**Six-axis industrial robot arm, 16 kg**

**Who needs it, and why**
- Glove makers and similar plants, whose staff now dip and turn heavy formers by hand in wet, warm halls.
- It stands on the floor among the tanks. It must also serve general handling.

**Targets**
- Payload 16 kg, centred up to 200 mm ahead of the tool flange and 50 mm off its axis, held continuously.
- Reach 1,550 mm from the upright axis to the wrist centre.
- Speeds: 150°/s on axes 1 to 3, 360°/s on axes 4 and 5, 450°/s on axis 6.
- A full turn, ±180°, about the upright axis.
- A former must point straight down and straight up with the forearm level.
- Taught points repeat within 0.1 mm, from whichever side they are approached.
- With the lower arm upright, the turning body below the elbow stays within 550 mm of the upright axis.
- At most 500 kg, for a half-tonne hoist.
- IP54.
- It holds its pose when power is cut. A trapped person can be freed by moving one axis at a time.
- It knows its position after 12 months without mains.

**Must fit**
- Floor plates with three M16 bolts: one 205 mm ahead of the upright axis, two 245 mm behind it and 260 mm to each side. The rear two have 35 mm locating sleeves.
- Tools to ISO 9409-1-50.
- Porcelain formers of 0.9 kg. The neck is 69.8 mm outside, with a 10 mm wide groove starting 11 mm from its end.
- Our separate drive cabinet: 400 V motor supply, 24 V, and two size 16B plugs.

**Volume, cost and maker**
- 1,500 a year. A middle-priced product: cost matters, but not above uptime.
- The maker is a machine builder with its own foundry and machine shop. It has no gear grinder, and its lathe takes 500 mm.

---

## Reaching 1,550 mm without a heavy elbow

The shoulder stands 100 mm ahead of axis 1. The lower arm is 705 mm long. The wrist centre lies 755 mm ahead of the elbow and 135 mm above it, a span of 767 mm. With axis 3 at its −60° end, the arm is 19.9° short of straight: √(705² + 767² + 2·705·767·cos 19.9°) + 100 = 1,550 mm.

Every kilogram at the elbow loads axis 2, so I weigh the layout by that.

| Choice | Taken | Rejected, and why |
|---|---|---|
| Drive of axis 3 | At the shoulder, through a crank and parallel rod | At the elbow: the 10.7 kg motor alone adds 10.7·9.81·0.705 = 74 N m to axis 2, before its gears and case |
| Balance of axis 2 | Two spring units | A counterweight 300 mm behind the shoulder: 292/(9.81·0.3) = 99 kg for the same help |
| Wrist motors | Behind the elbow, with shafts through the forearm | At the wrist: two 2.85 kg motors add 42 N m about the elbow and put wires over the tank |
| Main reduction | Two spur stages, cut in-house | Bought precision reducers: less backlash, but 4,500 dear units a year |

The rod costs travel: axis 3 runs only from −60 to 65°. The spur gears cost accuracy on reversal, which the check reports.

## One gear train for three axes

Axes 1 to 3 share a train: 13 to 197 teeth of module 1, then 11 to 108 of module 2.5, 44 mm wide. That gives 148.8 to 1. A 7 N m motor delivers 7·148.8·0.94 = 979 N m. The cabinet caps the peak at 2,200 N m, which puts 2,200/0.135 = 16.3 kN on the output teeth.

Unground teeth need an adjustable mesh. Each countershaft runs in two sleeves, 0.15 mm eccentric. A hexagon bar through the hollow shaft ties them together, and a slotted disc turns both with the case shut. An output wheel runs about 0.04 mm out of round, so a mesh set to 0.01 mm of backlash at its tightest place has 0.05 at its loosest.

| Axis | Holding load, N m | Rated / peak, N m | Motor at full speed, rpm |
|---|---|---|---|
| 1 | none on a level floor | 979 / 2,200 | 3,720 of 4,000 |
| 2 | about 390 after the springs (estimate) | 979 / 2,200 | 3,720 of 4,000 |
| 3 | payload: 16·9.81·1.05 = 165 | 979 / 2,200 | 3,720 of 4,000 |
| 4 | payload: 16·9.81·0.289 = 45 | 70 / 205 | 3,520 of 4,500 |
| 5 | 16·9.81·0.285 = 45, plus 8 from axis 6 | 58 / 120 | 3,360 of 4,500 |
| 6 | 16·9.81·0.05 = 8 | 20 / 40 | 3,675 of 4,500 |

The motors of axes 2 and 3 point outward, behind and below the shoulder. Their caps' outer corners turn at √(183² + 428²) = 465 mm.

## Springs, rod and lower arm

With the lower arm level, each spring unit has stretched 205 mm and pulls 90 + 3.6·205 = 828 N on a 176 mm lever. Two give 292 N m. The drive could hold the arm alone; the springs leave more of its torque for acceleration. One unit of double force, 137 mm off the middle, would put a 227 N m couple on the arm, so there is one on each side.

The 200 mm crank loads the rod most at 65°: 2,200/(0.2·cos 65°) = 26 kN. The rod's weakest section is beside its bearing, where about 525 mm² carries 50 MPa. Crank and elbow lever are forked round the rod's eyes, so both pins work in double shear.

The lower arm is a channel, 144 mm wide above its foot, with 10 mm side walls. Open to the rear, it takes the cables where a fitter can reach them, at some cost in torsional stiffness.

## A full turn with a positive stop

A fixed 25 mm pin and its 26 mm lug, about 190 mm from axis 1, would take 15° out of the turn. The pin therefore hangs on a dowel and swings 20° to each side, stopping the frame just past ±180°. Polyurethane buffers end axes 2 and 3.

One crossed roller bearing, 160 × 295 × 35 mm, carries the frame. The big wheel stands still on a hollow hub and the train walks round it, which leaves a 62 mm bore for cables. Each floor bolt lies 450 mm from the line through the other two. Both shoulder drives at peak together load one with 4,400/0.45 = 9.8 kN.

## A wrist without wires

Two concentric shafts run through the forearm to bought hypoid sets of 7 to 1. One tilts the housing; the other turns the flange through a mitre pair. Spindle and forearm tube in one piece would be 599 mm long, too much for the lathe, so a steel spindle is screwed to a cast tube.

The former sits in a 70 mm socket with a set screw in its groove. A drip dish catches what runs back when it points up.

## Pieces and processes

At 1,500 a year, sand casting suits the large hollow bodies. It asks for draft, cores and 3 mm of stock on machined faces.

| Pieces | Material | Process |
|---|---|---|
| Base, lower arm, crank, rod, wrist fork | ductile iron | sand cast, machined |
| Frame, gear pan | cast iron | sand cast; one case's gear centres bored in one set-up |
| Gear covers, elbow housing, motor plate and covers, arm tube, cable tower | aluminium A356 | sand cast, machined |
| Tilt housing | ductile iron | turned, bored |
| Wrist cover, former holder | aluminium 6061-T6 | turned |
| Gears and countershafts | 16MnCr5 | turned, hobbed, hardened; seats ground |
| Hub, output shafts, spindle, elbow, rod and spring pins, tool flange | 42CrMo4 | turned |
| Spring coils | spring steel | wound, shot-peened |
| Connector plate, carrier, bottom cover, cable guard, lifting eyes | sheet and plate steel | laser cut; carrier and cable guard bent |
| Motors, bearings, seals, hypoid and mitre gears | – | bought |

## Cables, position and brakes

The trunk lies in one slack turn on a glide sheet in the base, then rises through the hub to a resin-filled gland. Its 1,120 mm shares 180° of twist: 160°/m. Branches run to the motors and up the lower arm.

Each motor has a resolver and a 24 V brake. A board in the base counts turns on a battery: 2.6 Ah/0.2 mA = 13,000 h, or 18 months. Six recessed buttons release one brake each.

Axis 2 asks 390/148.8 = 2.6 N m of its brake, which must also stop the moving arm. The brakes of motors 1 to 3 therefore hold 6 N m, which leaves 6·148.8 − 390 = 503 N m for stopping. Those of the wrist motors hold 1.2 N m; axis 5 asks the most, 53/56 = 0.95.

With the cabinet dead the buttons would do nothing, so a release pack is to come with each arm and be kept beside it: a 24 V battery of 1.2 Ah on a size 16B plug. It isn't in the parts list yet. With the main switch off, it takes the power plug's place on the base. It feeds the buttons but not the release line, so each brake stays shut until its button is pressed. A main brake draws 24/48 = 0.5 A, or 0.5 Ah for an hour's release. The pack is recharged every six months.

Buttons 2 and 3 can drop the arm on the trapped person. A yellow sign under the buttons, 92 × 40 mm, shows which they are and says to hang or prop the arm first. A sign stops no fall, so the brake board must also open these two in short steps, which it can't yet.

## Assembly and service

1. Build bearing, pan, hub and gears of axis 1 on the bench; close them with the frame and screw on the base from below.
2. Bring lower arm and crank in together from the front. Add output shafts, then each wheel in mesh with its countershaft, covers and motors.
3. Hang the bench-built upper arm; fit rod, spring units and wrist.
4. Lay the harness, pot the gland, fill with oil and calibrate.

The connector plate draws out with its boards. A main mesh can be reset with its motor off and the case shut. Each output wheel is reamed together with its seat, so the two are replaced as a pair.

## Check against the brief

| Target | Verdict |
|---|---|
| 16 kg held continuously | Met by torque: held still, axis 5 is closest and asks 53/56 = 0.95 N m of its motor's 1.3. That motor's heat under the closed hood, in a warm hall, isn't shown and has to be worked out |
| Reach 1,550 mm | Met |
| Speeds | Met one axis at a time. Missed when axes add. Axes 2 and 3 in the same sense ask (25 + 25)·148.8 = 7,440 rpm of motor 3, so their sum is held to about 160°/s. Axes 5 and 6 ask (60 + 75)·49 = 6,615 rpm of motor 6, so theirs is held to about 550°/s with axis 4 still. Question to the buyer: must paired axes run at full speed together? If so, axes 3 and 6 need faster motors or smaller reductions |
| ±180° | Met: at the lug's top the pin swings 87·tan 20° = 32 mm aside, and half pin and half lug take 26 |
| Former straight down and up | Met; axis 5 turns ±120° and needs ±90° |
| Repeat within 0.1 mm | Missed on reversal: on axis 1 alone, up to 0.05/135·1,550 = 0.57 mm from the output mesh and 0.13 from the first stage. From one side: to be tested. The cabinet must therefore end every move to a taught point slowly, from the same side on each axis, which costs cycle time; the model shows no such routine yet |
| Body within 550 mm | Met, 465 mm |
| 500 kg | Met: specified at 382 kg with holder and former. The drawn pieces add up to nearer 420; to be weighed |
| IP54 | To be tested |
| Hold pose, free a person | Holding: to be tested; by calculation the brakes hold 6·148.8 = 893 N m on axis 2 against 390, and 1.2·56 = 67 on axis 5 against 53. Freeing: not yet met. Each brake opens alone, on the cabinet's 24 V or, with the cabinet dead, on the release pack. Buttons 2 and 3 can still drop the arm if nobody heeds the sign, and lifting it takes up to 390/0.705 = 553 N at the elbow: it needs the stepped release, and a hoist or jack at hand |
| 12 months without mains | Met, 18 by calculation |
| Floor plate, tool face, former, plugs | Met: bolts 205 mm ahead, 245 behind and 260 aside, with 35 mm sleeve seats; M6 on a 50 mm circle; set screw 16 mm up the neck, in mid-groove; two 16B sockets |
| Middle price | Not costed; the parts list has to be priced before release |

One weak spot I don't accept, and count as missed: the elbow lever's worst notches reach an estimated 160 MPa at peak torque, against a yield of 165, and that with the casting in temper T6. A break would drop the forearm, so the lever's walls and notch radii must grow until they bear peak torque without fatigue, at some weight on the elbow. Their sizes have to be worked out from the notch stresses and the casting's fatigue strength, and so has the room they leave for the rod and the lower arm.

Weak spots that stay open, and that I will test:
- If only the trunk's hanging 440 mm twists, it sees 410°/m, close to what its cables bear. Should they fail, the hanging length must grow.
- The fork's thick right cheek may keep a small shrinkage void. If the first castings, cut open, show one, the mould needs a chill there.

The model that follows doesn't have the stronger lever, the stepped brakes or the release pack yet, and I hold back its release for all three; the one-sided approach can be tried on the first arm.

design.py (build123d, millimetres) builds the pieces and their assembly, and ends with product, the parts list, where each made piece names the folder of its shop programs. Its other words: bodies: what moves as one, the first standing still; joins: how the copies of a body hold; joints: a tree, each at 0 in the pose drawn; stops: copies that meet at the end of a range; loops: pins that close a linkage; couples: gears, screws, belts and cables; followers: pushed along until they touch; springs: their two ends; order: each copy with the way it comes from, and how far; show: about six seconds of the product at work; stands: false if it is held, hung or bolted down; mounted: what a wall, door or bench holds; pushed: stays until it is moved on; yearly: how many are made in a year; spec: the ratings, loads, sizes and flows of such a product; drives: what moves each axis; tools: tool points with their payload; harnesses: wires and cables with their ends, holds and runs, cut to length; tolerances: datums, sizes and fits that matter, by piece. Part 1 of 4:

FILE: design.py
"""Six-axis industrial arm with a parallel rod: 16 kg payload, 1,550 mm reach.

Every link is drawn with X forward, Y to the robot's left and Z up. Turned pieces lie about their own Z.
An outline is a list of corners (x, y, radius), counter-clockwise, joined by tangents; a negative radius is hollow.
"""
import math
from collections import defaultdict
from contextlib import contextmanager
from functools import cache, wraps

from build123d import *


def polar(radius, angle, centre=(0, 0)):
    return centre[0] + radius * math.cos(math.radians(angle)), centre[1] + radius * math.sin(math.radians(angle))


def circle_of(pcd, count, start=0, centre=(0, 0)):
    return [polar(pcd / 2, start + 360 * k / count, centre) for k in range(count)]


def corners(x, y, *radius):
    return [(x, y, *radius), (-x, y, *radius), (-x, -y, *radius), (x, -y, *radius)]


def crowned(x, y, radius):
    """A rounded rectangle whose top and bottom have draft from a parting at x = 0."""
    ridge = y + x / 40
    return [(x, y, radius), (0, ridge, radius), (-x, y, radius), (-x, -y, radius), (0, -ridge, radius), (x, -y, radius)]


def flipped(points):
    return [(x, -y, *rest) for x, y, *rest in reversed(points)]


def centres(stage):
    return stage[0] * (stage[1] + stage[2]) / 2


def ratio(stage):
    return stage[2] / stage[1]


# Axes
SHOULDER_X, SHOULDER_Z = 100, 615
LOWER_ARM, ELBOW_RISE, UPPER_ARM, FLANGE_X = 705, 135, 755, 85
CRANK, ROD_Y, ROD_FIXTURE = 200, -64, [(52, 0), (LOWER_ARM - 52, 0)]
ROD_HALF, ROD_EYE, ROD_NOSE = 14, 36, (31, 20)  # the upper eye's nose for its buffer: offset and radius
CLEVIS, ROD_PIN = (-100, -80, -48, -32), (25, 35)  # faces of the two cheeks that hold each end of the rod, and their pin's two diameters
POSE = {1: 0, 2: -23, 3: 50, 4: 0, 5: -24, 6: 0}
RANGE = {1: (-180, 180), 2: (-100, 110), 3: (-60, 65), 4: (-200, 200), 5: (-120, 120), 6: (-400, 400)}
SPEED = {1: 150, 2: 150, 3: 150, 4: 360, 5: 360, 6: 450}

# Fits and shop sizes
STOCK, DRAFT, LEAD_IN = 3, 1.2, 0.5  # left on cast faces; their least draft; chamfer of every seat
EDGE_BREAK, DOWEL_TRAVEL = 0.5, 1  # chamfer of the cut edges that a hand meets; a slot's room at each end of its dowel
BALL_SEAT, SEAT = 0.01, 0.02  # on the shaft: k5 for ball bearings, m5 for taper rollers to 50 mm
PRESS, SLIP = 0.03, 0.04  # on the shaft: press fits and larger taper rollers; sliding pilots
CUP, SEAL_GRIP = 0.02, 0.2  # bearing housings N7; oversize of rubber-coated seals
SHRINK = 0.05  # fits that carry a drive's whole torque, joined warm
SHIM = 0.5  # one to each preloaded pair and each bevel gear: the stack is gauged from the joint face, and the shim picked from 0.2 to 0.8
O_LEAD_IN, MOTOR_FLOAT = 1.2, 0.2  # chamfer for an O-ring; play of a motor's pilot, within which it is pushed into mesh
O_GROOVE = (3.3, 2.5)  # under the bore's diameter, and width: squeezes a 2 mm cord by 17%
PITCH = {3: 0.5, 4: 0.7, 5: 0.8, 6: 1, 8: 1.25, 10: 1.5, 12: 1.75}
CLEAR = {3: 3.4, 4: 4.5, 5: 5.5, 6: 6.6, 8: 9, 10: 11, 12: 13}
HEAD = {3: (5.5, 2.5), 4: (7, 3), 5: (8.5, 4), 6: (10, 5), 8: (13, 6), 10: (16, 8), 12: (18, 10)}  # ISO 4762 head, key
CENTRE = [(0, 0)]

# Spur stages: module, pinion teeth, wheel teeth, shift (pinion +, wheel -), pressure angle, backlash at the drawn centres
MAIN_FIRST = (1, 13, 197, 0.4, 20, 0.08)
MAIN_SECOND = (2.5, 11, 108, 0.25, 25, 0.12)  # the pinion's flanks bear 1,280 MPa at rated torque and 1,930 at peak, of 1,500 and 2,400 allowed; roots 460 at peak
WRIST_FIRST, TURN_FIRST = (0.8, 12, 96, 0.4, 20, 0.06), (0.8, 12, 84, 0.4, 20, 0.06)
ROLL_SECOND, WRIST_INPUT = (1.5, 12, 88, 0.4, 20, 0.1), (1, 43, 43, 0, 20, 0.06)
HYPOID_RATIO, HYPOID_OFFSET, HYPOID_WHEEL = 7, 20, (45, 52)  # the wheels' faces, from the wrist's middle plane
MITRE_MODULE, MITRE_TEETH, MITRE_PLAY, MITRE_TOE, MITRE_BACK = 2.5, 16, 0.02, 13, 28
MITRE_GRIP = 0.04  # the mitre gears are shrunk on: 120 Nm, twice what the brake can put through them

# Bearings and lip seals: bore, outside, width
BEARINGS = {"32004": (20, 42, 15, "taper roller bearing"), "32005": (25, 47, 15, "taper roller bearing"),
            "32006": (30, 55, 17, "taper roller bearing"), "32009": (45, 75, 20, "taper roller bearing"),
            "32905": (25, 42, 12, "taper roller bearing"), "32912": (60, 85, 17, "taper roller bearing"), "32914": (70, 100, 20, "taper roller bearing"),
            "32920": (100, 140, 25, "taper roller bearing"), "BS2-2205": (25, 52, 23, "sealed spherical roller bearing"),
            "3202": (15, 35, 15.9, "double row angular contact ball bearing"), "7003": (17, 35, 10, "angular contact ball bearing"),
            "7005": (25, 47, 12, "angular contact ball bearing"), "NA4910": (50, 72, 22, "sealed needle roller bearing with inner ring"),
            "6001": (12, 28, 8, "BEARING"), "6005": (25, 47, 12, "C4 deep groove ball bearing"), "6805": (25, 37, 7, "BEARING")}
SEALS = {"Sump seal": (210, 240, 15), "Hub seal": (75, 95, 10), "Shoulder seal": (95, 120, 12), "Spindle seal": (80, 100, 10),
         "Sleeve seal": (28, 35, 4), "Drive gear seal": (25, 42, 7), "Flange seal": (35, 47, 7), "Tilt seal": (90, 100, 6)}

# Base
BASE_TOP, BASE_RIM, BASE_WALL = 178, 8, 10
BASE_SIDE = [(115, 75, 60), (62, 212, 70), (-110, 205, 70), (-262, 272, -67), (-475, 175, 30)]
BASE_PLAN = BASE_SIDE + flipped(BASE_SIDE)
BOX_FRONT, BOX_RIDGE, BOX_TOP, BOX_SLOPE = -338, -400, 262, 58
FLOOR_BOLTS, FOOT_TOP = [(205, 0), (-245, 260), (-245, -260)], 48
BOTTOM_SCREWS = [(x, s * y) for x, y in ((164, 62), (-35, 262), (-330, 189), (-489, 110)) for s in (1, -1)]
BASE_FIXTURE = circle_of(284, 8, 22.5)  # holes for the machining fixture, plugged afterwards
MOAT_FLOOR = BASE_TOP - 20  # the recess round the main bearing
MOAT_DRAINS = [(y, MOAT_FLOOR + 3.5) for y in (-25, 25)]  # through its front wall
STOP_RING, STOP_RING_HOLES = (206, 236, 3), [polar(221, s * a) for a in (75, 105, 150) for s in (1, -1)]  # plugged threads for the user's extra stops
PLATE_SCREWS, SPARE_PORTS = [(u, v) for u in (-172, 0, 172) for v in (-76, 76)], [(-108, 48), (-108, 22)]
SOCKETS, SOCKET_SCREWS = {"power": -12, "signal": -72}, corners(16, 51.5)  # size 16B rectangular connectors
BUTTONS_AT, BUTTONS = (105, 22), circle_of(36, 6)
BUTTON, BUTTON_WELL, MEMBRANE = (8, 5), 13, (54, 1.2)  # diameters and heights
BUTTON_GUARD, BUTTON_GUARD_SCREWS = (60, 7), circle_of(10, 2, 90)
RELEASE_SIGN, RELEASE_SIGN_AT = (92, 40), (105, -40)  # under the buttons
BASE_DRAIN = (-120, -170)
BRAKE_BOARD, BRAKE_BOARD_AT, BRAKE_HOLES = (70, 96), (105, 2), corners(29, 42)
CARRIER_AT, CARRIER_DEPTH = (-152, -8), 188  # behind the connector plate, and drawn out with it
SMB, SMB_AT, SMB_HOLES = (130, 90), 117, corners(59, 39)  # measurement board, on the carrier
BATTERY_AT, BATTERY_SCREWS = 29, [(38, 0), (-38, 0)]
EARTH_AT, PLATE_EARTH_AT = (-385, -150, 226), (42, 38)  # under the roof of the connector box, and behind its plate
BOARD, PLATE, STANDOFF = 1.6, 4, 10

# Gear train of axes 1 to 3: heights above the output wheel's inner face
WHEEL_SEAT, WHEEL_FACE, FIRST_WHEEL, CASE_FLOOR, CASE_ROOF, MOTOR_PAD = 2, 44, (46, 62), -3, 65, 78
FIRST_KEY = FIRST_WHEEL[0] + 9
SLEEVE, SLEEVE_BACK, ECCENTRIC = 48, 4.5, 0.15  # a countershaft's two eccentric sleeves move it this far into or out of mesh: +-0.14 of backlash
SETTING_BAR, SETTING_PLAY, COUNTER_BORE = 6, 0.12, 8  # the drawn hexagon bar that ties the two sleeves together, its room in them, and its way through the countershaft
SETTING_DISC, SETTING_SCREWS, SETTING_HOLE = (36, 3), circle_of(18, 3), 26  # diameter and thickness; its screws reach the outer sleeve through that hole
DISC_SEAT, BOSS_TOP, BOSS_CAP = 88, 93, 42
MOTOR_FLANGE, MOTOR_PILOT, MOTOR_LENGTH, MOTOR_SCREWS = 116, 95, 180, corners(46, 46)
MOTOR_BORE, PILOT_LENGTH, WRIST_PILOT = 11, 8, 50
MOTOR_SOCKETS, MOTOR_SOCKET_Z = [(94, 15), (94, -15)], 146
CAP_PLAN, CAP_SKIRT, CAP_SCREWS = [(0, 0, 66), (88, -8, 34), (88, 8, 34)], 26, [(-34, 0), (30, 34), (30, -34), (92, 0)]

# Axis 1
SLEW_Z, SLEW, SLEW_SPLIT = 165, (160, 295, 35), 228
SLEW_INNER, SLEW_OUTER = circle_of(184, 12, 15), circle_of(270, 12, 17)
TRAIN1_Z, PAN_TOP, DECK_TOP, HUB_TOP = 226, 224, 300, 308
COUNTER1 = polar(centres(MAIN_SECOND), 211)
SLEEVE1 = polar(ECCENTRIC, 121, COUNTER1)
MOTOR1 = polar(centres(MAIN_FIRST), 111, COUNTER1)
HUB_HOLES = circle_of(122, 9)  # the first takes the dowel
DECK_SIDE = [(105, 70, 62), (55, 132, 60), (-185, 132, 60), (-266, 70, 54)]
DECK_PLAN = DECK_SIDE + flipped(DECK_SIDE)
DECK_RIB = [(155, 11, 5), (58, 11, 5), (58, -11, 5), (155, -11, 5)]  # under the deck: feeds the tower's pad from the front wall
PAN_SCREWS = [(x, s * y) for x, y in ((155, 60), (70, 176), (-30, 180), (-222, 163), (-308, 60)) for s in (1, -1)]
PAN_FIXTURE = PAN_SCREWS[2:4] + PAN_SCREWS[6:]  # counterbored for the machining fixture
PAN_SUNK, PAN_PROUD = PAN_SCREWS[:6], PAN_SCREWS[6:]  # the heads that pass over the base's stop lug are sunk
PAN_DOWELS, OIL_FILL, OIL_DRAIN = [(20, 180), (-308, 0)], (-262, -92), (-255, 60)
STOP_PIN, STOP_PIVOT, STOP_SWING = (25, -102, 27), (190, 283), 20  # diameter and ends about the pivot; (forward, up); degrees to each side
STOP_POCKET, STOP_LUG = (176.5, 203.5, 216), 18  # the pocket's two walls and the front of its boss; height of the base's lug
INDEX1 = (-135, 191)  # a bead on the pan stands over a post on the base when the axis is at zero

# Gear cases, about the shoulder as (forward, up)
CASE_IN, TRAIN_Y, LINK_Y = 148, 162, 102
CASE_OUT = TRAIN_Y + WHEEL_FACE + 2  # the output wheel runs 2 mm clear of the cover
COUNTER2 = polar(centres(MAIN_SECOND), 225)
SLEEVE2 = polar(ECCENTRIC, 135, COUNTER2)
MOTOR2 = polar(centres(MAIN_FIRST), 225, COUNTER2)
CASE_PLAN = [(0, 0, 165), (*COUNTER2, 142), (*MOTOR2, 93), (-195, -315, 50), (-30, -335, 30), (165, -300, -150)]
CASE_ROOM = [(0, 0, 140), (*COUNTER2, 114), (*MOTOR2, 64), (-185, -258, 30), (-42, -258, 30), (165, -300, -175)]
COVER_ROOM = [(0, 0, 128), (*COUNTER2, 106), (*MOTOR2, 52), (*COUNTER2, 106)]
COVER_SCREWS = [*(polar(153, a) for a in (-35, 0, 35, 70, 105, 138)), polar(130, 155, COUNTER2), polar(81, 150, MOTOR2),
                polar(81, 215, MOTOR2), (-200, -302), (-110, -302), (-20, -302), (41, -196)]
COVER_DOWELS, COVER_PLUGS, COVER_DRAIN = [polar(153, 17), (-155, -302)], [polar(112, 110), (-70, -178)], [(-68, -282)]
FILLER_BOSS = 4  # the first plug stands on it
SHAFT_HOLES = circle_of(72, 8)  # the first takes the dowel
SPRING_Y, SPRING_PIN, EYE_SCREWS, LUG_Y = 137, (0, 182), [(42, 176), (-32, 178)], 174
STOP_R, STOP_Y, STOP_NOSE, NOSE_END, FRAME_FIXTURE = 126, 112, 12, 132, [(-235, -275)]
BUFFER, ROD_BUFFER = (50, 30, 10), (40, 30, 8)  # axes 2 and 3: diameter, height, stud; about 200 and 130 J when pressed in by a third
STOP_BLOCK = [(72, 0), (151, 0), (151, 6), (102, 52), (18, 66), (18, 38)]  # from the shoulder, and behind the buffer's seat: the two blocks meet over the boss, and brace each other
OVERRUN, ROD_GROOVE = 6, 24  # degrees past an end in which a buffer stops axis 2 from full speed; width of the left spring rod's way through the front block

# Lower arm and spring units
ARM_HALF, ARM_BACK, ARM_WALL, DRUM = 72, -45, 10, 125
ARM_CLAMPS, CLAMP_PAD_X = (215, 385, 555), 34
GUARD_X, GUARD_Z, GUARD_SCREWS = -22, (420, 575), [(y, z) for y in (-30, 30) for z in (445, 515)]
ARM_BUFFERS, ARM_FIXTURE = [(-17, 183), (-17, 529)], [(45, 150), (35, 330), (20, 620)]
EYE_RELIEF = (-143, 192, 110)  # in the right wall: the rod's lower eye presses its buffer right in before it meets iron
CAP_RELIEF = (-268, 380, 250)  # in the left wall: the arm presses its buffer right in and stays clear of the cap of motor 1
INDEX3 = [(35, 0)]  # a 5 mm pin passes through the right cheek into the lower arm when axis 3 is at zero
SPRING_TUBE, SPRING_BORE, SPRING_SPAN, EYE_NECK = 70, 65, (48, 484), 26
SPRING_ROD, PISTON, SPRING_PLUG, COIL_STEP = (18, 425), 12, 5, 5  # head and guide enter the tube by the plug; the inner coil sits a step higher
COIL, INNER_COIL = (5.3, 63, 17.5, 420), (4, 49, 23, 430)  # wire, outside, active coils, free length; wound to opposite hands

# Upper arm, along axis 4 from the elbow; (left, up) about axis 4
CHEEK, NOSE_X, GEAR_FLOOR, HOUSING_BACK, PLATE_BACK, HOOD_BACK = (74, 94), 215, -3, -60, -80, -302
GEAR_CASE, GEAR_CASE_R = (0, 18), 116
ARM_ROOM = [(0, 0, 49), (-160, -82, 47), (160, -58, 54)]  # what the lower arm's head sweeps, with either buffer pressed right in
COUNTER4 = polar(centres(ROLL_SECOND), 124)
WRIST_MOTORS = {4: (0, COUNTER4[1] + math.sqrt(centres(WRIST_FIRST) ** 2 - COUNTER4[0] ** 2)),
                5: (centres(WRIST_FIRST), 0), 6: (-centres(TURN_FIRST), 0)}
WRIST_MOTOR_LENGTH, WRIST_MOTOR_SCREWS, WRIST_SOCKETS = 208, circle_of(75, 4, 45), (195, 169)
SHAFT_ENDS = {"Main": -12, "Wrist": -24, "Tilt": -41}  # from the flange: the shaft of motor 5 reaches past the turn wheel
HOOD_SCREWS = [(16, 0), (-16, 0)]
BACK_SCREWS = [polar(95, a, GEAR_CASE) for a in (20, 55, 92, 175, 220, 270, 320)]
BACK_DOWELS = [polar(95, a, GEAR_CASE) for a in (38, 243)]
PIN_SCREWS, TUBE_HOLES, SPINDLE_HOLES = circle_of(48, 4, 45), circle_of(98, 9), circle_of(49, 8)  # the first of the last two takes a dowel
TUBE_X, TUBE_R, WRIST_BACK = 212, 58, -159
WRIST_X, TUBE_END = UPPER_ARM + WRIST_BACK, crowned(1, 1, TUBE_R - 1)
WRIST_FACE, WRIST_SCREWS = crowned(42, 34, 28), corners(50, 50)
WRIST_DOWELS = [(0, 52), (0, -52)]  # they run in upright slots of the tube: the wrist slides only the way that sets both input meshes alike
CARTRIDGE = (56, 22)  # diameter and depth
CABLE_ARM_Y, CABLE_ARM_SCREWS, ELBOW_FIXTURE = 86, [(-86, 14), (-86, -30)], [(78, 42), (-63, -45), (-98, -44)]
USER_BOX, USER_SCREWS = (-206, 18), [(0, 19), (0, -19)]
DRIVE_TUBE, INNER_SHAFT = (19, WRIST_X - 22), (-52.1, UPPER_ARM - 125)

# Wrist, about its centre
FORK_R, FORK_HALF, FORK_BORE, FORK_FACE, WRIST_FLOOR, CHEEK_BEARING, WRIST_BOSS = 61, 64, 100, -54, -125, 58, 78
MITRE_COLLAR = (57.5, 59)  # the turn wheel's stop; it ends 1 mm short of the taper roller's cone, which the shims' whole range can draw in
FORK_GAP, FORK_WALL = (-69, 18), 7  # the gap's end and half width
FORK_RIB = 47  # above and below the middle: two ribs along the mouth feed its bosses from the riser's side
PINION_NEEDLE = (-66, -54)
PINION_Y = math.sqrt(centres(WRIST_INPUT) ** 2 - HYPOID_OFFSET ** 2)
PINIONS = {5: (-PINION_Y, -HYPOID_OFFSET), 6: (PINION_Y, -HYPOID_OFFSET)}
KEEPER_SCREWS, KEEPER_TURN = circle_of(44, 3), {5: 95, 6: 85}
KEEPERS = [spot for k, turn in KEEPER_TURN.items() for spot in circle_of(44, 3, turn, PINIONS[k])]
TILT_SEAL_Y, THRUST = (21.5, 27.5), (60, 85, 4)  # back and lip side of the tilt seals; needle thrust bearing with its race
THRUST_SEAT, MITRE_BEARING, TURN_KEY = HYPOID_WHEEL[1] + THRUST[2] + SHIM, 60, 50.5
FLANGE_BEARING, FLANGE_JOINT, NECK_HOLES = 23, 46, circle_of(18, 6)  # along axis 6; the first hole takes the dowel
SIDE_SCREWS, HYPOID_SCREWS = circle_of(111, 6, 45), circle_of(43, 6)  # the tilt pinion's bore and the cheek's heaviest place lie between two of the cover's screws
TOOL_SCREWS, TOOL_PIN = [polar(25, a) for a in (45, 90, 135, 225, 270, 315)], [(25, 0)]  # ISO 9409-1-50, with two more threads

# Cable clamps: bore, height of the bundle above the foot, screws
TRUNK = 24
CLAMP_SCREWS, TRUNK_SCREWS = [(0, 19), (0, -19)], [(0, 21), (0, -21)]
CLAMPS = {"Trunk clamp": (TRUNK, 26, TRUNK_SCREWS), "Branch clamp": (17, 22, CLAMP_SCREWS)}
BASE_CLAMP, DECK_CLAMP, ELBOW_CLAMP = (-140, 0, 66), (-258, 108, 308), (-128, 20, 52)
TRUNK_LOOP = [(*polar(r, a), z) for r, a, z in ((80, 155, 32), (105, 100, 24), (125, 55, 24), (125, 0, 24), (125, -50, 26), (115, -100, 42), (80, -145, 70), (30, -200, 105))]
GLIDE_SIDE = [(110, 80, 40), (70, 208, 40), (-85, 228, 20)]
TOWER_Z, TOWER, TOWER_SCREWS, GLAND_SCREWS = 312, 104, circle_of(118, 4, 45), circle_of(58, 2)
TOWER_PLAN, RESIN = [(12, 0, 33), (-12, 0, 33)], (36, 10, 26)  # the crank's clevis passes beside the tower; diameter and ends of the gland's pot


# ---------------------------------------------------------------- features
FEATURES = []


def piece(maker):
    """Builds a piece once, and keeps the list of its features for the shop."""
    features = []

    @cache
    @wraps(maker)
    def build():
        FEATURES.clear()
        part = maker()
        features.extend(FEATURES)
        return part
    build.features = features
    return build


def feature(kind, **sizes):
    FEATURES.append(dict(kind=kind, **sizes))


def top(z):
    return Plane.XY.offset(z)


def under(z):
    """Looks down; its y is the piece's -y."""
    return Plane((0, 0, z), (1, 0, 0), (0, 0, -1))


def flank(side, y, x=0, z=0):
    """Looks to the left (1) or right (-1); points given as (forward, up) pass through handed()."""
    return Plane((x, y, z), (1, 0, 0), (0, side, 0))


def handed(side, points):
    return flipped(points) if side > 0 else list(points)


def front(x, z=0):
    """Looks forward; its points are (left, up)."""
    return Plane((x, 0, z), (0, 1, 0), (1, 0, 0))


def back(x, z=0):
    """Looks backward; its points are (left, down)."""
    return Plane((x, 0, z), (0, 1, 0), (-1, 0, 0))


def arcs_of(plan, inset=0):
    """The corners of an outline as (centre, radius, first angle, sweep)."""
    plan = [(x, y, r - inset) for x, y, r in plan]
    normals = [math.degrees(math.atan2(b[1] - a[1], b[0] - a[0]) - math.acos((a[2] - b[2]) / math.dist(a[:2], b[:2])))
               for a, b in zip(plan, plan[1:] + plan[:1])]
    return [((x, y), r, normals[k - 1], (normals[k] - normals[k - 1]) % 360 - 360 * (r < 0)) for k, (x, y, r) in enumerate(plan)]


def outline(plane, plan, inset=0):
    with BuildSketch(plane) as sketch:
        if len(plan) == 1:
            with Locations(plan[0][:2]):
                Circle(plan[0][2] - inset)
        else:
            with BuildLine():
                arcs = [ThreePointArc(*(polar(r, a + sweep * t, c) for t in (0, 0.5, 1))) for c, r, a, sweep in arcs_of(plan, inset)]
                for a, b in zip(arcs, arcs[1:] + arcs[:1]):
                    Line(a @ 1, b @ 0)
            make_face()
    return sketch.sketch.face()


def polygon(plane, points):
    with BuildSketch(plane) as sketch:
        Polygon(*points, align=None)
    return sketch.sketch.face()


def pad(plane, plan, height, draft=0, edge=0, root=0, inset=0, mode=Mode.ADD):
    """An outline raised from a plane, with draft, a rounded top edge and a blend where it meets the piece."""
    with BuildPart() as raised:
        extrude(outline(plane, plan, inset), height, dir=plane.z_dir)
        if draft:
            walls = [f for f in raised.faces() if abs(f.normal_at().dot(plane.z_dir)) < 0.5]
            add(raised.solid().draft(walls, plane, draft), mode=Mode.REPLACE)
        if edge:
            fillet(raised.faces().sort_by(Axis(plane.origin, plane.z_dir))[-1].edges(), edge)
    add(raised.part, mode=mode)
    if root:
        foot = outline(plane, plan, inset).outer_wire()
        fillet([e for e in edges() if abs(plane.to_local_coords(e @ 0.5).Z) < 1e-4 and foot.distance_to(e @ 0.5) < 1e-3], root)
    return raised.part


def hollow(plane, plan, height, **shape):
    return pad(plane, plan, height, mode=Mode.SUBTRACT, **shape)


def parted(plan, half, **shape):
    """An outline of (forward, up), raised to the left and to the right of the mould's parting."""
    for side in (1, -1):
        pad(flank(side, 0), handed(side, plan), half, draft=DRAFT, **shape)


@contextmanager
def blended(radius):
    """Rounds the seams between the piece so far and what is added within."""
    before = solids()[0].shells()[0]
    old = {tuple(round(v, 3) for v in e @ 0.5) for e in edges()}
    former = Compound(list(edges()))
    yield
    new = [e for e in edges() if tuple(round(v, 3) for v in e @ 0.5) not in old]
    fillet([e for e in new if before.distance_to(e @ 0.5) < 1e-3 < former.distance_to(e @ 0.5)], radius)


def chamfered(profile):
    """(diameter, z) or (diameter, z, chamfer) as points (radius, z)."""
    plain, points = [Vector(p[0] / 2, p[1]) for p in profile], []
    for k, (p, here) in enumerate(zip(profile, plain)):
        beside = (plain[k - 1], plain[(k + 1) % len(plain)])
        points += [here + (other - here).normalized() * p[2] for other in beside] if len(p) > 2 else [here]
    return [(round(p.X, 4), round(p.Y, 4)) for p in points]


def revolved(profile):
    with BuildPart() as body:
        revolve(polygon(Plane.XZ, chamfered(profile)), Axis.Z)
    return body.part


def steps(start, *lengths):
    """Profile of a stepped shaft or bore from z = start through (diameter, up to z)."""
    points = []
    for d, end in lengths:
        points, start = points + [(d, start), (d, end)], end
    return points


def turned(outside, inside=None, toothed=False):
    """A turned body between two profiles, both with z rising. Every outer corner but a gear's tips gets a lead-in."""
    profile = outside + (inside or [(0, outside[0][1]), (0, outside[-1][1])])[::-1]
    for k, p in enumerate(plain := list(profile)):
        a, b = plain[k - 1], plain[(k + 1) % len(plain)]
        u, v = Vector((p[0] - a[0]) / 2, p[1] - a[1]), Vector((b[0] - p[0]) / 2, b[1] - p[1])
        if len(p) == 2 and p[0] not in (0, toothed * max(outside)[0]) and min(u.length, v.length) > 1.2 and u.normalized().cross(v.normalized()).Z > 0.99:
            profile[k] = (*p, LEAD_IN)
    add(revolved(profile))
    feature("turned", profile=chamfered(profile))


def sink(plane, spots, profile):
    tool = revolved(profile)
    with Locations(*(plane.location * Pos(*spot) for spot in spots)):
        add(tool, mode=Mode.SUBTRACT)


def as_cast(builder, pattern=None):
    """The piece so far is its casting; pattern is its form before the cored hollows."""
    feature("casting", solid=builder.part, pattern=pattern)


def faced(plane, plan, rim=0, reach=4):
    """Takes the stock off a cast face within an outline; rim is its width if only a rim stands there."""
    hollow(plane, plan, 2 * STOCK, inset=-reach)
    feature("face", plane=plane, plan=plan, rim=rim)


def bored(plane, spots, d, depth, start=0, fit=LEAD_IN):
    """A flat-bottomed bore from start to depth under the plane; a fit is fine bored and has that lead-in."""
    mouth = [(d, -start - fit), (d + 2 * fit, -start)] if fit else [(d, -start)]
    sink(plane, spots, [(0, -depth), (d, -depth), *mouth, (0, -start)])
    feature("bore", plane=plane, spots=spots, d=d, depth=depth, start=start, fit=fit)


def broken_rim(plane, plan):
    """Breaks the edge round a cut face; a casting's draft sets it a little within the outline."""
    drawn = outline(plane, plan).outer_wire()
    rim = [e for e in edges() if abs(plane.to_local_coords(e @ 0.5).Z) < 1e-4 and drawn.distance_to(e @ 0.5) < 1]
    feature("edge", plane=plane, plan=plan, inset=drawn.distance_to(rim[0] @ 0.5), span=())
    chamfer(rim, EDGE_BREAK)


def broken_boss(plane, foot, height, draft, first=0, last=360):
    """Breaks the edge of a faced round boss, given by its radius at the foot; between two angles, if a wall stands beside the rest."""
    r = foot - height * math.tan(math.radians(draft)) - EDGE_BREAK
    section = polygon(Plane(plane.location * Rot(0, 0, first) * Plane.XZ.location), [(r, 0), (r + 2 * EDGE_BREAK, -2 * EDGE_BREAK), (r + 2 * EDGE_BREAK, 0)])
    revolve(section, Axis(plane.origin, plane.z_dir), last - first, mode=Mode.SUBTRACT)
    feature("edge", plane=plane, plan=[(0, 0, foot)], inset=foot - r - EDGE_BREAK, span=(first, last))


def broken_mouth(plane, spots, d):
    sink(plane, spots, [(0, -EDGE_BREAK), (d, -EDGE_BREAK), (d + 2 * EDGE_BREAK, 0), (0, 0)])
    feature("mouth", plane=plane, spots=spots, d=d)


def sleeve_seat(plane, spots):
    bored(plane, spots, SLEEVE, 15 + SLEEVE_BACK)


def back_faced(z, spot, d, width, cutter, neck):
    """A seat that looks up, cut from below through its own hole by a disc cutter."""
    hollow(top(z), [(*spot, d / 2)], width)
    feature("back face", plane=under(z), spots=flipped([spot]), d=d, width=width, cutter=cutter, neck=neck)


def point_of(d, depth, angle=140):
    return [(0, -depth - d / 2 * math.tan(math.radians(90 - angle / 2))), (d, -depth)]


def drilled(plane, spots, d, depth, angle=140):
    sink(plane, spots, [*point_of(d, depth, angle), (d, 0), (0, 0)])
    feature("hole", plane=plane, spots=spots, d=d, depth=depth)


def countersunk(plane, spots, size, depth, flush=True):
    """For a flush head, or only so far that the edge is broken."""
    d = CLEAR[size]
    head = 2.24 * size if flush else d + 2 * EDGE_BREAK
    sink(plane, spots, [*point_of(d, depth), (d, (d - head) / 2), (head, 0), (0, 0)])
    feature("hole", plane=plane, spots=spots, d=d, depth=depth, countersink=head)


def hexagon(plane, flats, height, mode=Mode.ADD):
    extrude(polygon(plane, circle_of(flats / math.cos(math.radians(30)), 6)), height, mode=mode)


def index_dot(plane):
    """One of the two marks that stand side by side when an axis is at zero"""
    drilled(plane, CENTRE, 2.5, 1, angle=118)


def tapped(plane, spots, size, depth):
    core, deep = round(size - PITCH[size] + 0.01, 1), depth + 3 * PITCH[size]
    sink(plane, spots, [*point_of(core, deep), (core, -depth), (size, -depth), (size, 0), (0, 0)])
    feature("hole", plane=plane, spots=spots, d=core, depth=deep, tap=size, to=depth)


def reamed(plane, spots, d, depth, run_on=1, angle=140):
    core, deep = round(d - 0.2, 1) if d <= 13 else d - 0.5, depth + run_on
    sink(plane, spots, [*point_of(core, deep, angle), (core, -depth), (d, -depth), (d, 0), (0, 0)])
    feature("hole", plane=plane, spots=spots, d=core, depth=deep, ream=d, to=depth)


def hole_and_slot(plane, spots, d, depth):
    """Takes two dowels: the one nearer the axis in a reamed hole, the other in a slot that points at it"""
    near, far = sorted(spots, key=lambda spot: math.hypot(*spot))
    slot = about(far, key_plan(d, d + 2 * DOWEL_TRAVEL), math.degrees(math.atan2(far[1] - near[1], far[0] - near[0])))
    reamed(plane, [near], d, depth)
    drilled(plane, [far], d - 0.2, depth + 1)
    hollow(plane.offset(-depth), slot, depth)
    feature("slot", plane=plane, plan=slot, depth=depth)


def grooved(outside, d, z, width):
    add(revolved([(d, z), (outside + 2, z), (outside + 2, z + width), (d, z + width)]), mode=Mode.SUBTRACT)
    feature("groove", outside=outside, d=d, z=z, width=width)


def key_plane(d, z, width):
    """The floor of a DIN 6885 keyseat on the +X side of a shaft."""
    return Plane((d / 2 - width / 2 - 0.5, 0, z), (0, 0, 1), (1, 0, 0))


def key_plan(width, length):
    return [((length - width) / 2, 0, width / 2), ((width - length) / 2, 0, width / 2)]


def keyseat(d, z, width, length):
    hollow(key_plane(d, z, width), key_plan(width, length), width)
    feature("keyseat", plane=front(d / 2, z), width=width, length=length, depth=width / 2 + 0.5)


def keyway(d, width, z0, z1):
    reach = d / 2 + width / 2 - 0.2
    extrude(polygon(top(z0), [(0, -width / 2), (reach, -width / 2), (reach, width / 2), (0, width / 2)]), z1 - z0, mode=Mode.SUBTRACT)
    feature("keyway", width=width, reach=reach, z0=z0, z1=z1)


def gear(stage, wheel):
    """Module, teeth, profile shift, pressure angle and thinning of a stage's pinion or wheel."""
    return stage[0], stage[1 + wheel], -stage[3] if wheel else stage[3], stage[4], stage[5] / 2


def tip(module, count, shift, *_):
    return module * (count + 2 + 2 * shift)


def gap_flank(module, count, shift, angle, backlash):
    """One involute flank of a tooth gap, root to tip, as (radius, degrees from the gap's middle)."""
    alpha, pitch = math.radians(angle), module * count / 2
    base, root, outer = pitch * math.cos(alpha), pitch - module * (1.25 - shift), tip(module, count, shift) / 2
    roll = lambda r: math.sqrt((r / base) ** 2 - 1)
    half = (math.pi * module / 2 - 2 * shift * module * math.tan(alpha) + backlash) / (2 * pitch) - math.tan(alpha) + alpha
    low, spans = roll(max(base, root + 0.3 * module)), 4 if count < 30 else 2
    rolls = [low + (roll(outer) - low) * k / spans for k in range(spans + 1)]
    points = [(base * math.hypot(1, t), math.degrees(half + t - math.atan(t))) for t in rolls]
    return [(root, points[0][1] - math.degrees(0.2 * module / root)), *points]


def teeth(module, count, shift, angle, backlash, z0, z1):
    """Hobbed teeth from z0 to z1, one of them on +X."""
    side = gap_flank(module, count, shift, angle, backlash)
    gaps = [[[polar(r, (k + 0.5) * 360 / count + way * a) + (z0,) for r, a in side] for way in (-1, 1)] for k in range(count)]
    lines = []
    for (down, up), (following, _) in zip(gaps, gaps[1:] + gaps[:1]):
        path = [*down[:0:-1], (Vector(down[0]) + Vector(up[0])) / 2, *up[1:]]
        lines += [*(Edge.make_three_point_arc(*path[k:k + 3]) for k in range(0, len(path) - 1, 2)), Edge.make_line(up[-1], following[-1])]
    core = side[0][0] - 0.05
    rim = Face(Wire(lines), [Wire.make_circle(core, top(z0))])
    add(revolved([(2 * core, z0), (4 * core, z0), (4 * core, z1), (2 * core, z1)]), mode=Mode.SUBTRACT)
    add(Solid.extrude(rim, (0, 0, z1 - z0)), clean=False)
    feature("teeth", module=module, count=count, shift=shift, angle=angle, backlash=backlash, z0=z0, z1=z1)


def blank(plan, thickness, holes=(), windows=()):
    """A flat cut from sheet: holes are (spots, diameter), windows are outlines."""
    pad(Plane.XY, plan, thickness)
    cutouts = [[(x, y, d / 2)] for spots, d in holes for x, y in spots] + list(windows)
    for cutout in cutouts:
        hollow(Plane.XY, cutout, thickness)
    feature("blank", plan=plan, thickness=thickness, cutouts=cutouts)


def angle_sheet(foot, leg, width, thickness, foot_holes, leg_holes):
    """Sheet bent once: the foot runs along +X, the leg up +Z. Holes are (distance from the corner, y, diameter)."""
    t = thickness
    with BuildSketch(Plane.XZ) as section:
        Polygon((0, 0), (foot, 0), (foot, t), (t, t), (t, leg), (0, leg), align=None)
        fillet(section.vertices().sort_by_distance((t, t, 0))[0], t)
        fillet(section.vertices().sort_by_distance((0, 0, 0))[0], 2 * t)
    extrude(section.sketch, width / 2, both=True)
    for x, y, d in foot_holes:
        hollow(Plane.XY, [(x, y, d / 2)], t)
    for z, y, d in leg_holes:
        hollow(front(0), [(y, z, d / 2)], t)
    feature("angle", foot=foot, leg=leg, width=width, thickness=t, foot_holes=foot_holes, leg_holes=leg_holes)


def about(centre, points, angle=0):
    """Points or corners turned by an angle and set about a centre."""
    return [(*polar(math.hypot(x, y), math.degrees(math.atan2(y, x)) + angle, centre), *rest) for x, y, *rest in points]


# ---------------------------------------------------------------- base and axis 1
SLOPE_UP = Vector(math.cos(math.radians(BOX_SLOPE)), 0, math.sin(math.radians(BOX_SLOPE)))
SLOPE = Plane(Vector(BOX_RIDGE, 0, BOX_TOP) - SLOPE_UP * 96, (0, -1, 0), (-SLOPE_UP.Z, 0, SLOPE_UP.X))  # points are (right, up the slope)
PLATE_PLAN, WINDOW, GASKET = corners(172, 76, 10), corners(146, 50, 14), 2  # the gasket as spacers let it be squeezed


def base_block(wall):
    """The base's outer form, or with a wall the room inside it."""
    with BuildPart() as block:
        pad(top(BASE_RIM), BASE_PLAN, BOX_TOP - BASE_RIM - wall, draft=2, inset=wall)
        deck = BASE_TOP - 1.2 * wall
        extrude(polygon(Plane.XZ, [(300, deck), (300, 300), (BOX_FRONT - 24 - wall, 300), (BOX_FRONT - wall, deck)]), 300, both=True, mode=Mode.SUBTRACT)
        split(bisect_by=SLOPE.offset(-GASKET - wall), keep=Keep.BOTTOM)
        if not wall:
            fillet(block.faces().filter_by(Plane.XY).sort_by(Axis.Z)[1].edges().filter_by(lambda e: e.center().X > BOX_FRONT + 1), 12)
    return block.part


@piece
def make_base():
    with BuildPart() as base:
        add(base_block(0))
        for x, y in FLOOR_BOLTS:
            with blended(6):
                pad(top(BASE_RIM), [(x, y, 36), (0.7 * x, 0.7 * y, 55)], FOOT_TOP - BASE_RIM + 2, draft=3, edge=5)
            pad(under(BASE_RIM), [(x, -y, 28)], BASE_RIM + STOCK, draft=5)
        hollow(under(BASE_TOP), [(0, 0, 162)], BASE_TOP - MOAT_FLOOR, draft=5, edge=4)
        with blended(4):
            pad(top(MOAT_FLOOR), [(0, 0, 110)], SLEW_Z + STOCK - MOAT_FLOOR, draft=5)
        inner, outer, high = STOP_RING
        section = [(inner - 1, BASE_TOP), (outer + 1, BASE_TOP), (outer, BASE_TOP + high), (inner, BASE_TOP + high)]
        revolve(polygon(Plane.XZ.rotated((0, 0, 66)), section), Axis.Z, 228)
        pad(top(BASE_TOP), about((-STOP_PIVOT[0] - 2, 0), corners(20, 9, 4)), STOP_LUG, draft=3)  # the stop pin meets this lug
        pad(top(BASE_TOP), [(*INDEX1, 7)], STOP_LUG, draft=9)
        pattern = base.part
        with BuildPart(mode=Mode.SUBTRACT):  # the room for cables and boards
            add(base_block(BASE_WALL))
            hollow(under(BASE_TOP), [(0, 0, 174)], 35, draft=5, edge=6)
            for x, y in BOTTOM_SCREWS:  # low lugs, which the wall can feed
                hollow(top(BASE_RIM), [(x, y, 11)], 15, edge=6)
            hollow(top(BASE_CLAMP[2]), about(BASE_CLAMP, [(*spot, 10) for spot in TRUNK_SCREWS]), 90)
            hollow(top(EARTH_AT[2]), about(EARTH_AT, [(0, 0, 9)]), 30)  # its face is masked from the paint
            pad(SLOPE.offset(-16), WINDOW, 20)
            pad(top(SLEW_Z - 37), [(0, 0, 42)], 50)
        as_cast(base, pattern)
        for x, y in FLOOR_BOLTS:
            faced(under(0), [(x, -y, 28)])
            outward = 180 * (x < 0)  # a sixth of each sole's edge lies beyond the mill's travel, and is not chamfered
            broken_boss(under(0).shift_origin((x, y, 0)), 28, BASE_RIM, 5, outward + 30, outward + 330)
        bored(under(0), flipped(FLOOR_BOLTS[1:]), 35, 16)  # for two locating sleeves
        bored(under(SLEW_Z - 20), SLEW_INNER, 22, 0, start=-4, fit=False)
        faced(top(SLEW_Z), [(0, 0, 110)])
        bored(top(SLEW_Z), CENTRE, 90, 24)
        drilled(top(SLEW_Z), SLEW_INNER, CLEAR[10], 22)
        drilled(top(MOAT_FLOOR), BASE_FIXTURE, 8, 17)
        drilled(front(170), MOAT_DRAINS, 8, 18, angle=118)
        tapped(top(BASE_TOP + STOP_RING[2]), STOP_RING_HOLES, 8, 18)
        bored(top(FOOT_TOP), FLOOR_BOLTS, 36, 0, start=-4, fit=False)
        broken_mouth(top(FOOT_TOP + 2), FLOOR_BOLTS, 36)
        drilled(under(-STOCK), flipped(FLOOR_BOLTS), 18.5, FOOT_TOP + 2 * STOCK)  # M16 floor bolts
        broken_mouth(top(FOOT_TOP), FLOOR_BOLTS, 18.5)
        broken_mouth(under(0), FLOOR_BOLTS[:1], 18.5)
        tapped(SLOPE.offset(-GASKET), PLATE_SCREWS, 6, 13)
        tapped(under(BASE_RIM), BOTTOM_SCREWS, 5, 10)
        tapped(under(BASE_CLAMP[2]), about(BASE_CLAMP, TRUNK_SCREWS), 5, 13)
        tapped(under(EARTH_AT[2]), flipped([EARTH_AT[:2]]), 5, 12)
    return base.part


@piece
def make_bottom_cover():
    with BuildPart() as cover:
        blank([(x, y, r - 2) for x, y, r in BASE_PLAN], 1.5, [(BOTTOM_SCREWS, CLEAR[5]), (flipped([BASE_DRAIN]), 8)])
    return cover.part


@piece
def make_glide_sheet():  # the trunk's loop slides on it
    with BuildPart() as sheet:
        blank(GLIDE_SIDE + flipped(GLIDE_SIDE), 1.5)
    return sheet.part


@piece
def make_connector_plate():
    with BuildPart() as plate:
        blank(PLATE_PLAN, PLATE, [(PLATE_SCREWS, CLEAR[6]), (about(BUTTONS_AT, BUTTONS), BUTTON_WELL), (about(BRAKE_BOARD_AT, BRAKE_HOLES), 4.2), (SPARE_PORTS, 8)],
              [about((u, 0), corners(14.5, 40, 3)) for u in SOCKETS.values()])
        broken_rim(top(PLATE), PLATE_PLAN)
        tapped(top(PLATE), [spot for u in SOCKETS.values() for spot in about((u, 0), SOCKET_SCREWS)], 4, PLATE + 2)
        tapped(top(PLATE), [PLATE_EARTH_AT], 5, PLATE + 2)
        tapped(top(PLATE), about(BUTTONS_AT, BUTTON_GUARD_SCREWS), 3, PLATE + 2)
    return plate.part


@piece
def make_board_carrier():
    holes = about((SMB_AT, 0), SMB_HOLES) + about((BATTERY_AT, 0), BATTERY_SCREWS, 90)
    with BuildPart() as carrier:
        angle_sheet(30, CARRIER_DEPTH, SMB[1] + 4, PLATE, [], [(*spot, 4.2) for spot in holes])
    return carrier.part


@piece
def make_plate_gasket():
    with BuildPart() as gasket:
        blank(PLATE_PLAN, GASKET + 1, [(PLATE_SCREWS, 10)], [WINDOW])
    return gasket.part


@piece
def make_button_membrane():
    """Seals the plate's six holes, and has a raised button over each switch."""
    with BuildPart() as membrane:
        pad(top(0), [(0, 0, MEMBRANE[0] / 2)], MEMBRANE[1])
        for spot in BUTTONS:
            pad(top(MEMBRANE[1]), [(*spot, BUTTON[0] / 2)], BUTTON[1] - MEMBRANE[1], draft=3, edge=1.5)
        for spot in BUTTON_GUARD_SCREWS:
            hollow(top(0), [(*spot, CLEAR[3] / 2)], MEMBRANE[1])
    return membrane.part


@piece
def make_button_guard():
    """Each button lies 2 mm down a well of its own: a fingertip reaches one, a boot or knee none. The rim stops on the plate with the membrane squeezed by a sixth."""
    d, high = BUTTON_GUARD
    with BuildPart() as guard:
        turned([(d, 0), (d, high, 2)])
        bored(under(0), CENTRE, MEMBRANE[0] + 2, 1, fit=False)
        drilled(under(0), BUTTONS, BUTTON_WELL, high + 1)
        countersunk(top(high), BUTTON_GUARD_SCREWS, 3, high + 1)
        drilled(top(high), [polar(24, 22)], 2.5, 0.5, angle=118)  # beside the button of axis 1
    return guard.part


def board(size, holes):
    with BuildPart() as card:
        with BuildSketch():
            Rectangle(*size)
            with Locations(*holes):
                Circle(1.6, mode=Mode.SUBTRACT)
        extrude(amount=BOARD)
    return card.part


@piece
def make_measurement_board():
    return board(SMB, SMB_HOLES)


@piece
def make_brake_board():
    return board(BRAKE_BOARD, BRAKE_HOLES)


@piece
def make_hub():
    """Stands still in the middle of axis 1: carries its wheel and leads the cables up"""
    flange, seat, land = SLEW_Z + SLEW[2], TRAIN1_Z + 2, SEALS["Sump seal"][0]
    with BuildPart() as hub:
        turned([*steps(SLEW_Z - 8, (90 - SLIP, SLEW_Z + 1), (SLEW[0] + SEAT, flange)), (land - 7, flange),  # a cone leads each land into its seal
                *steps(flange + 9, (land, seat - 1.5), (146, seat), (90 + PRESS, seat + 14), (75, HUB_TOP - 5)), (71, HUB_TOP)], steps(SLEW_Z - 8, (62, HUB_TOP)))
        tapped(under(flange), flipped(SLEW_INNER), 10, 17.5)
        tapped(top(seat), HUB_HOLES[1:], 12, 22)
        reamed(top(seat), HUB_HOLES[:1], 10, 12)
    return hub.part


def output_wheel(bore, holes):
    size, dish = gear(MAIN_SECOND, True), 226
    with BuildPart() as wheel:
        turned(steps(0, (tip(*size), WHEEL_FACE)), [(dish, 0), (dish, WHEEL_SEAT), (bore, WHEEL_SEAT), (bore, 18), (dish, 18), (dish + 14, WHEEL_FACE)], toothed=True)
        drilled(top(18), holes[1:], CLEAR[12], 17)
        reamed(top(18), holes[:1], 10, 17)
        teeth(*size, 0, WHEEL_FACE)
    return wheel.part


@piece
def make_base_wheel():
    return output_wheel(90, HUB_HOLES)


@piece
def make_shoulder_wheel():
    return output_wheel(50, SHAFT_HOLES)


@piece
def make_countershaft():
    size = gear(MAIN_SECOND, False)
    with BuildPart() as shaft:
        turned(steps(CASE_FLOOR - 15, (20 + SEAT, CASE_FLOOR), (tip(*size), FIRST_WHEEL[0]), (22 + SHRINK, CASE_ROOF - 1), (20 + SEAT, CASE_ROOF + 15)), toothed=True)
        for end in (under(CASE_FLOOR - 15), top(CASE_ROOF + 15)):
            drilled(end, CENTRE, COUNTER_BORE, 50)
        keyseat(22, FIRST_KEY, 6, 14)
        teeth(*size, CASE_FLOOR, FIRST_WHEEL[0])
    return shaft.part


@piece
def make_eccentric_sleeve():
    """Holds a countershaft's cup. The two of a shaft go in with their sight holes to the same side, and the setting bar then keeps them alike"""
    flats = SETTING_BAR + SETTING_PLAY
    with BuildPart() as sleeve:
        turned(steps(-SLEEVE_BACK, (SLEEVE - SLIP / 2, 15)))
        bored(top(15), CENTRE, 37, 15.5, fit=False)
        bored(top(15), [(ECCENTRIC, 0)], 42 - CUP, 15)
        drilled(under(-SLEEVE_BACK), CENTRE, SETTING_BAR, SLEEVE_BACK + 1)
        drilled(under(-SLEEVE_BACK), [(-8, 0)], 2, SLEEVE_BACK + 1)
        tapped(under(-SLEEVE_BACK), SETTING_SCREWS, 3, SLEEVE_BACK + 1)
        hexagon(top(-SLEEVE_BACK), flats, SLEEVE_BACK, Mode.SUBTRACT)
        feature("hexagon", flats=flats, z0=-SLEEVE_BACK, z1=0)
    return sleeve.part


@piece
def make_setting_bar():
    """Stands still in the hollow countershaft. Its play and twist leave the sleeves 5 degrees apart at most, 0.007 mm of skew across the teeth"""
    start = CASE_FLOOR - 15 - SLEEVE_BACK
    with BuildPart() as bar:
        hexagon(top(start), SETTING_BAR, DISC_SEAT - 0.5 - start)
    return bar.part


@piece
def make_setting_disc():
    """With the case shut and the motor off, a screwdriver in its slot turns both sleeves until the mesh just runs free at its tightest place.
    Its screws then squeeze the case's wall between disc and sleeve, which holds 25 Nm; the teeth put 3 Nm on the sleeves"""
    d, thickness = SETTING_DISC
    with BuildPart() as disc:
        blank([(0, 0, d / 2)], thickness, windows=[about((0, 0), key_plan(3, 9), 90)])
        countersunk(top(thickness), SETTING_SCREWS, 3, thickness + 1)
    return disc.part


@piece
def make_first_wheel():
    size = gear(MAIN_FIRST, True)
    with BuildPart() as wheel:
        turned(steps(FIRST_WHEEL[0], (tip(*size), FIRST_WHEEL[1]), (33, CASE_ROOF - SHIM)), steps(FIRST_WHEEL[0], (22, CASE_ROOF - SHIM)), toothed=True)
        keyway(22, 6, FIRST_WHEEL[0], CASE_ROOF - SHIM)
        teeth(*size, *FIRST_WHEEL)
    return wheel.part


def pinion(stage, length, shank, depth):
    """The motor's maker shrinks its shank into the bare rotor's shaft, which ends at z = 0."""
    size = gear(stage, False)
    with BuildPart() as body:
        turned(steps(-length, (tip(*size), 0), (shank + PRESS, depth)), toothed=True)
        teeth(*size, -length, 0)
    return body.part


@piece
def make_main_pinion():
    return pinion(MAIN_FIRST, 21, MOTOR_BORE, 26)

@piece
def make_gear_pan():
    """Closes the gear chamber of axis 1 and stands on the main bearing."""
    floor, ledge = SLEW_Z + SLEW[2], TRAIN1_Z + CASE_FLOOR
    with BuildPart() as pan:
        pad(under(PAN_TOP + STOCK), DECK_PLAN, PAN_TOP + STOCK - floor, draft=2, edge=3)
        pad(under(floor), [(0, 0, 158)], 12, draft=3)
        pad(under(PAN_TOP + STOCK), [(*INDEX1, 5)], PAN_TOP + STOCK - floor - 4, draft=2)
        hollow(top(floor - 12), [(0, 0, SLEW[1] / 2 - STOCK)], 12 - STOCK, draft=3)
        pattern = pan.part
        with BuildPart(mode=Mode.SUBTRACT):  # oil sump
            pad(under(PAN_TOP + STOCK), DECK_PLAN, 19, draft=3, edge=4, inset=24)
            hollow(top(floor), [(0, 0, 152), (100, -60, 70), (100, 60, 70)], ledge - floor, draft=3)
            hollow(top(floor), [(*COUNTER1, 35)], ledge - floor, draft=3)
        add(revolved([(0, floor - 12), *steps(floor - 12, (238, floor + 3), (SEALS["Sump seal"][1] - 2 * STOCK, PAN_TOP)), (0, PAN_TOP)]), mode=Mode.SUBTRACT)
        as_cast(pan, pattern)
        drilled(top(PAN_TOP + STOCK), PAN_FIXTURE, 13, 9, angle=118)
        faced(top(PAN_TOP), DECK_PLAN, rim=26)
        bored(top(ledge), CENTRE, *SEALS["Sump seal"][1:])
        sleeve_seat(top(ledge), [SLEEVE1])
        hole_and_slot(top(PAN_TOP), PAN_DOWELS, 8, 10)
        tapped(under(floor), flipped(SLEW_OUTER), 10, 13.5)
        bored(under(floor - 12), CENTRE, SLEW[1] + 0.16, 12)
        drilled(under(floor), PAN_SCREWS, CLEAR[8], 28)
        bored(under(floor), PAN_SUNK, 14, 8, fit=False)
        tapped(under(floor), flipped([OIL_DRAIN]), 8, 11)
    return pan.part


def stop_plane(end):
    """The seat of the buffer that the lower arm's nose meets half a degree past an end of axis 2."""
    way = 1 if end > 0 else -1
    place = Pos(SHOULDER_X, 0, SHOULDER_Z) * Rot(0, end + way / 2, 0) * Pos(-way * (STOP_NOSE + BUFFER[1]), STOP_Y, -STOP_R)
    return Plane(place.position, (0, 1, 0), place.x_axis.direction * way)


def spring_rod_plane():
    """Looks along the left spring rod when the arm has overrun its forward end; its y points away from the shoulder."""
    pin = Vector(SPRING_PIN[0], 0, SPRING_PIN[1])
    elbow = Vector(0, 0, LOWER_ARM).rotate(Axis.Y, RANGE[2][1] + OVERRUN)
    return Plane(pin + (SHOULDER_X, SPRING_Y, SHOULDER_Z), (0, 1, 0), elbow - pin)


@piece
def make_frame():
    roof, motor_pad, swing = TRAIN1_Z + CASE_ROOF, TRAIN1_Z + MOTOR_PAD, math.radians(STOP_SWING)
    motor_plan, floor_y = about(MOTOR1, corners(41, 41, 15)), TRAIN_Y + CASE_FLOOR
    case = lambda side, y: flank(side, side * y, SHOULDER_X, SHOULDER_Z)
    inward = lambda side, y: flank(-side, side * y, SHOULDER_X, SHOULDER_Z)
    with BuildPart() as frame:
        pad(top(PAN_TOP - STOCK), DECK_PLAN, DECK_TOP - PAN_TOP + STOCK, draft=DRAFT, edge=12)
        pad(top(DECK_TOP), motor_plan, motor_pad + STOCK - DECK_TOP)
        pad(top(DECK_TOP), [(*COUNTER1, 30)], TRAIN1_Z + BOSS_TOP - DECK_TOP, edge=4)
        pad(top(DECK_TOP), [(0, 0, 71)], TOWER_Z - DECK_TOP, edge=3, root=5)
        pad(front(148), [(22, 285, 12), (-22, 285, 12), (-40, 242, 14), (40, 242, 14)], STOP_POCKET[2] - 148, edge=5)  # boss of the stop pin
        pad(top(DECK_TOP - 4), about(DECK_CLAMP, [(19, 0, 9), (-19, 0, 9)], -45), DECK_CLAMP[2] - DECK_TOP + 4)
        for side in (1, -1):
            pad(inward(side, floor_y), handed(-side, CASE_PLAN), floor_y - CASE_IN, edge=10, inset=-1)
            pad(case(side, floor_y), handed(side, CASE_PLAN), CASE_OUT + STOCK - floor_y, draft=DRAFT, inset=-1)
            pad(inward(side, CASE_IN), [(0, 0, 94)], 36, draft=12, edge=6, root=6)
            pad(inward(side, CASE_IN), handed(-side, [(*COUNTER2, 35)]), 13, draft=10, edge=5, root=4)
            pad(case(side, CASE_IN), handed(side, [(*SPRING_PIN, 20), (*EYE_SCREWS[1], 15), (-40, 130, 15), (50, 125, 15), (*EYE_SCREWS[0], 15)]), LUG_Y - CASE_IN, draft=DRAFT)
        for end in RANGE[2]:
            seat = stop_plane(end)
            block = [(math.copysign(1, -end) * (r - STOP_R), -behind) for r, behind in STOP_BLOCK]
            with BuildPart():
                extrude(polygon(Plane(seat.location * front(-BUFFER[0] / 2).location), block), 68, dir=seat.x_dir)
                if end < 0:
                    hollow(spring_rod_plane(), [(0, 0, ROD_GROOVE / 2), (0, ROD_GROOVE, ROD_GROOVE / 2)], SPRING_ROD[1])
        pad(inward(1, CASE_IN), [(0, -135, 3), (0, -175, 3)], 5, draft=15)  # the rib on the arm's nose points at this one when axis 2 is at zero
        hollow(under(motor_pad + STOCK), flipped([(*MOTOR1, MOTOR_PILOT / 2 + 2)]), 13, draft=22)  # what boring leaves of this cone leads the O-ring in
        for side in (1, -1):
            hollow(inward(side, CASE_OUT + STOCK), handed(-side, CASE_ROOM), CASE_OUT + STOCK - floor_y, draft=1.5, edge=5, inset=-1)
        pattern = frame.part
        hollow(top(PAN_TOP - STOCK), DECK_PLAN, roof - PAN_TOP + STOCK, draft=DRAFT, edge=2, inset=24)
        hollow(top(PAN_TOP - STOCK), [(*COUNTER1, 104)], roof - PAN_TOP + STOCK, draft=DRAFT, edge=2)
        pad(under(roof), DECK_RIB, TOWER_Z - DECK_TOP, draft=2, edge=3)
        hollow(top(roof), [(0, 0, 42)], 30, draft=2)
        hollow(top(roof), [(*MOTOR1, MOTOR_PILOT / 2 - STOCK)], 30, draft=2)
        flank_of = lambda z: (STOP_PIN[0] / 2 + abs(z - STOP_PIVOT[1]) * math.sin(swing)) / math.cos(swing)
        waisted = [(flank_of(z), z) for z in (PAN_TOP, STOP_PIVOT[1], DECK_TOP)]
        extrude(polygon(front(STOP_POCKET[0]), waisted + [(-y, z) for y, z in reversed(waisted)]), STOP_POCKET[1] - STOP_POCKET[0], dir=(1, 0, 0), mode=Mode.SUBTRACT)
        for side in (1, -1):
            hollow(inward(side, floor_y), [(0, 0, 54)], 50, draft=2)
            hollow(inward(side, floor_y), [(0, 0, 70 - STOCK)], 25, draft=2)
        as_cast(frame, pattern)
        faced(under(PAN_TOP), DECK_PLAN, rim=26)
        sleeve_seat(under(roof), flipped([SLEEVE1]))
        bored(under(roof), flipped([MOTOR1]), MOTOR_PILOT, 17)
        bored(under(roof), CENTRE, 95, 13)
        tapped(under(PAN_TOP), PAN_SCREWS, 8, 19)
        reamed(under(PAN_TOP), flipped(PAN_DOWELS), 8, 11)
        back_faced(motor_pad, MOTOR1, 148, 12, 90, 22)
        bored(under(roof), flipped([SLEEVE1]), SETTING_HOLE, BOSS_TOP - CASE_ROOF + 1, start=15 + SLEEVE_BACK, fit=False)
        back_faced(TRAIN1_Z + DISC_SEAT, SLEEVE1, BOSS_CAP, 6, 25, 8)
        tapped(top(motor_pad), about(MOTOR1, MOTOR_SCREWS), 8, 16)
        tapped(top(TOWER_Z), TOWER_SCREWS, 5, 12)
        reamed(front(STOP_POCKET[2], STOP_PIVOT[1]), CENTRE, 10, 52, run_on=0, angle=118)
        tapped(top(DECK_TOP), [OIL_FILL], 8, 12)
        tapped(top(DECK_CLAMP[2]), about(DECK_CLAMP, CLAMP_SCREWS, 45), 5, 10)
        for side in (1, -1):
            floor = case(side, TRAIN_Y + CASE_FLOOR)
            faced(case(side, CASE_OUT), handed(side, CASE_PLAN), rim=80)
            broken_rim(case(side, CASE_OUT), handed(side, CASE_PLAN))
            bored(floor, CENTRE, 140 - CUP, 28)
            bored(floor, CENTRE, 120, 42, start=29)
            bored(floor, CENTRE, 131, 29, start=28, fit=False)
            sleeve_seat(floor, handed(side, [SLEEVE2]))
            tapped(case(side, CASE_OUT), handed(side, COVER_SCREWS), 8, 18)
            reamed(case(side, CASE_OUT), handed(side, COVER_DOWELS), 8, 10)
            tapped(case(side, LUG_Y), handed(side, EYE_SCREWS), 8, 29)
            drilled(case(side, CASE_OUT + STOCK), handed(side, FRAME_FIXTURE), 16, CASE_OUT + STOCK - LUG_Y, angle=118)  # for the fixture, under the cover
            drilled(case(side, LUG_Y), handed(side, FRAME_FIXTURE), CLEAR[8], 27)
            reamed(case(side, LUG_Y), handed(side, [SPRING_PIN]), 12, 27)
        for end in RANGE[2]:
            tapped(stop_plane(end), CENTRE, BUFFER[2], 15)
    return frame.part


@piece
def make_stop_pin():
    """Hangs in the frame and swings aside until its pocket holds it, a degree and a half past each end of axis 1.
    It bears the drive's peak torque; a crash at full speed bends it, and it is then renewed."""
    with BuildPart() as pin:
        pad(top(STOP_PIN[1]), [(0, 0, STOP_PIN[0] / 2)], STOP_PIN[2] - STOP_PIN[1])
        drilled(front(STOP_PIN[0] / 2), CENTRE, 10.2, STOP_PIN[0] + 1)
    return pin.part
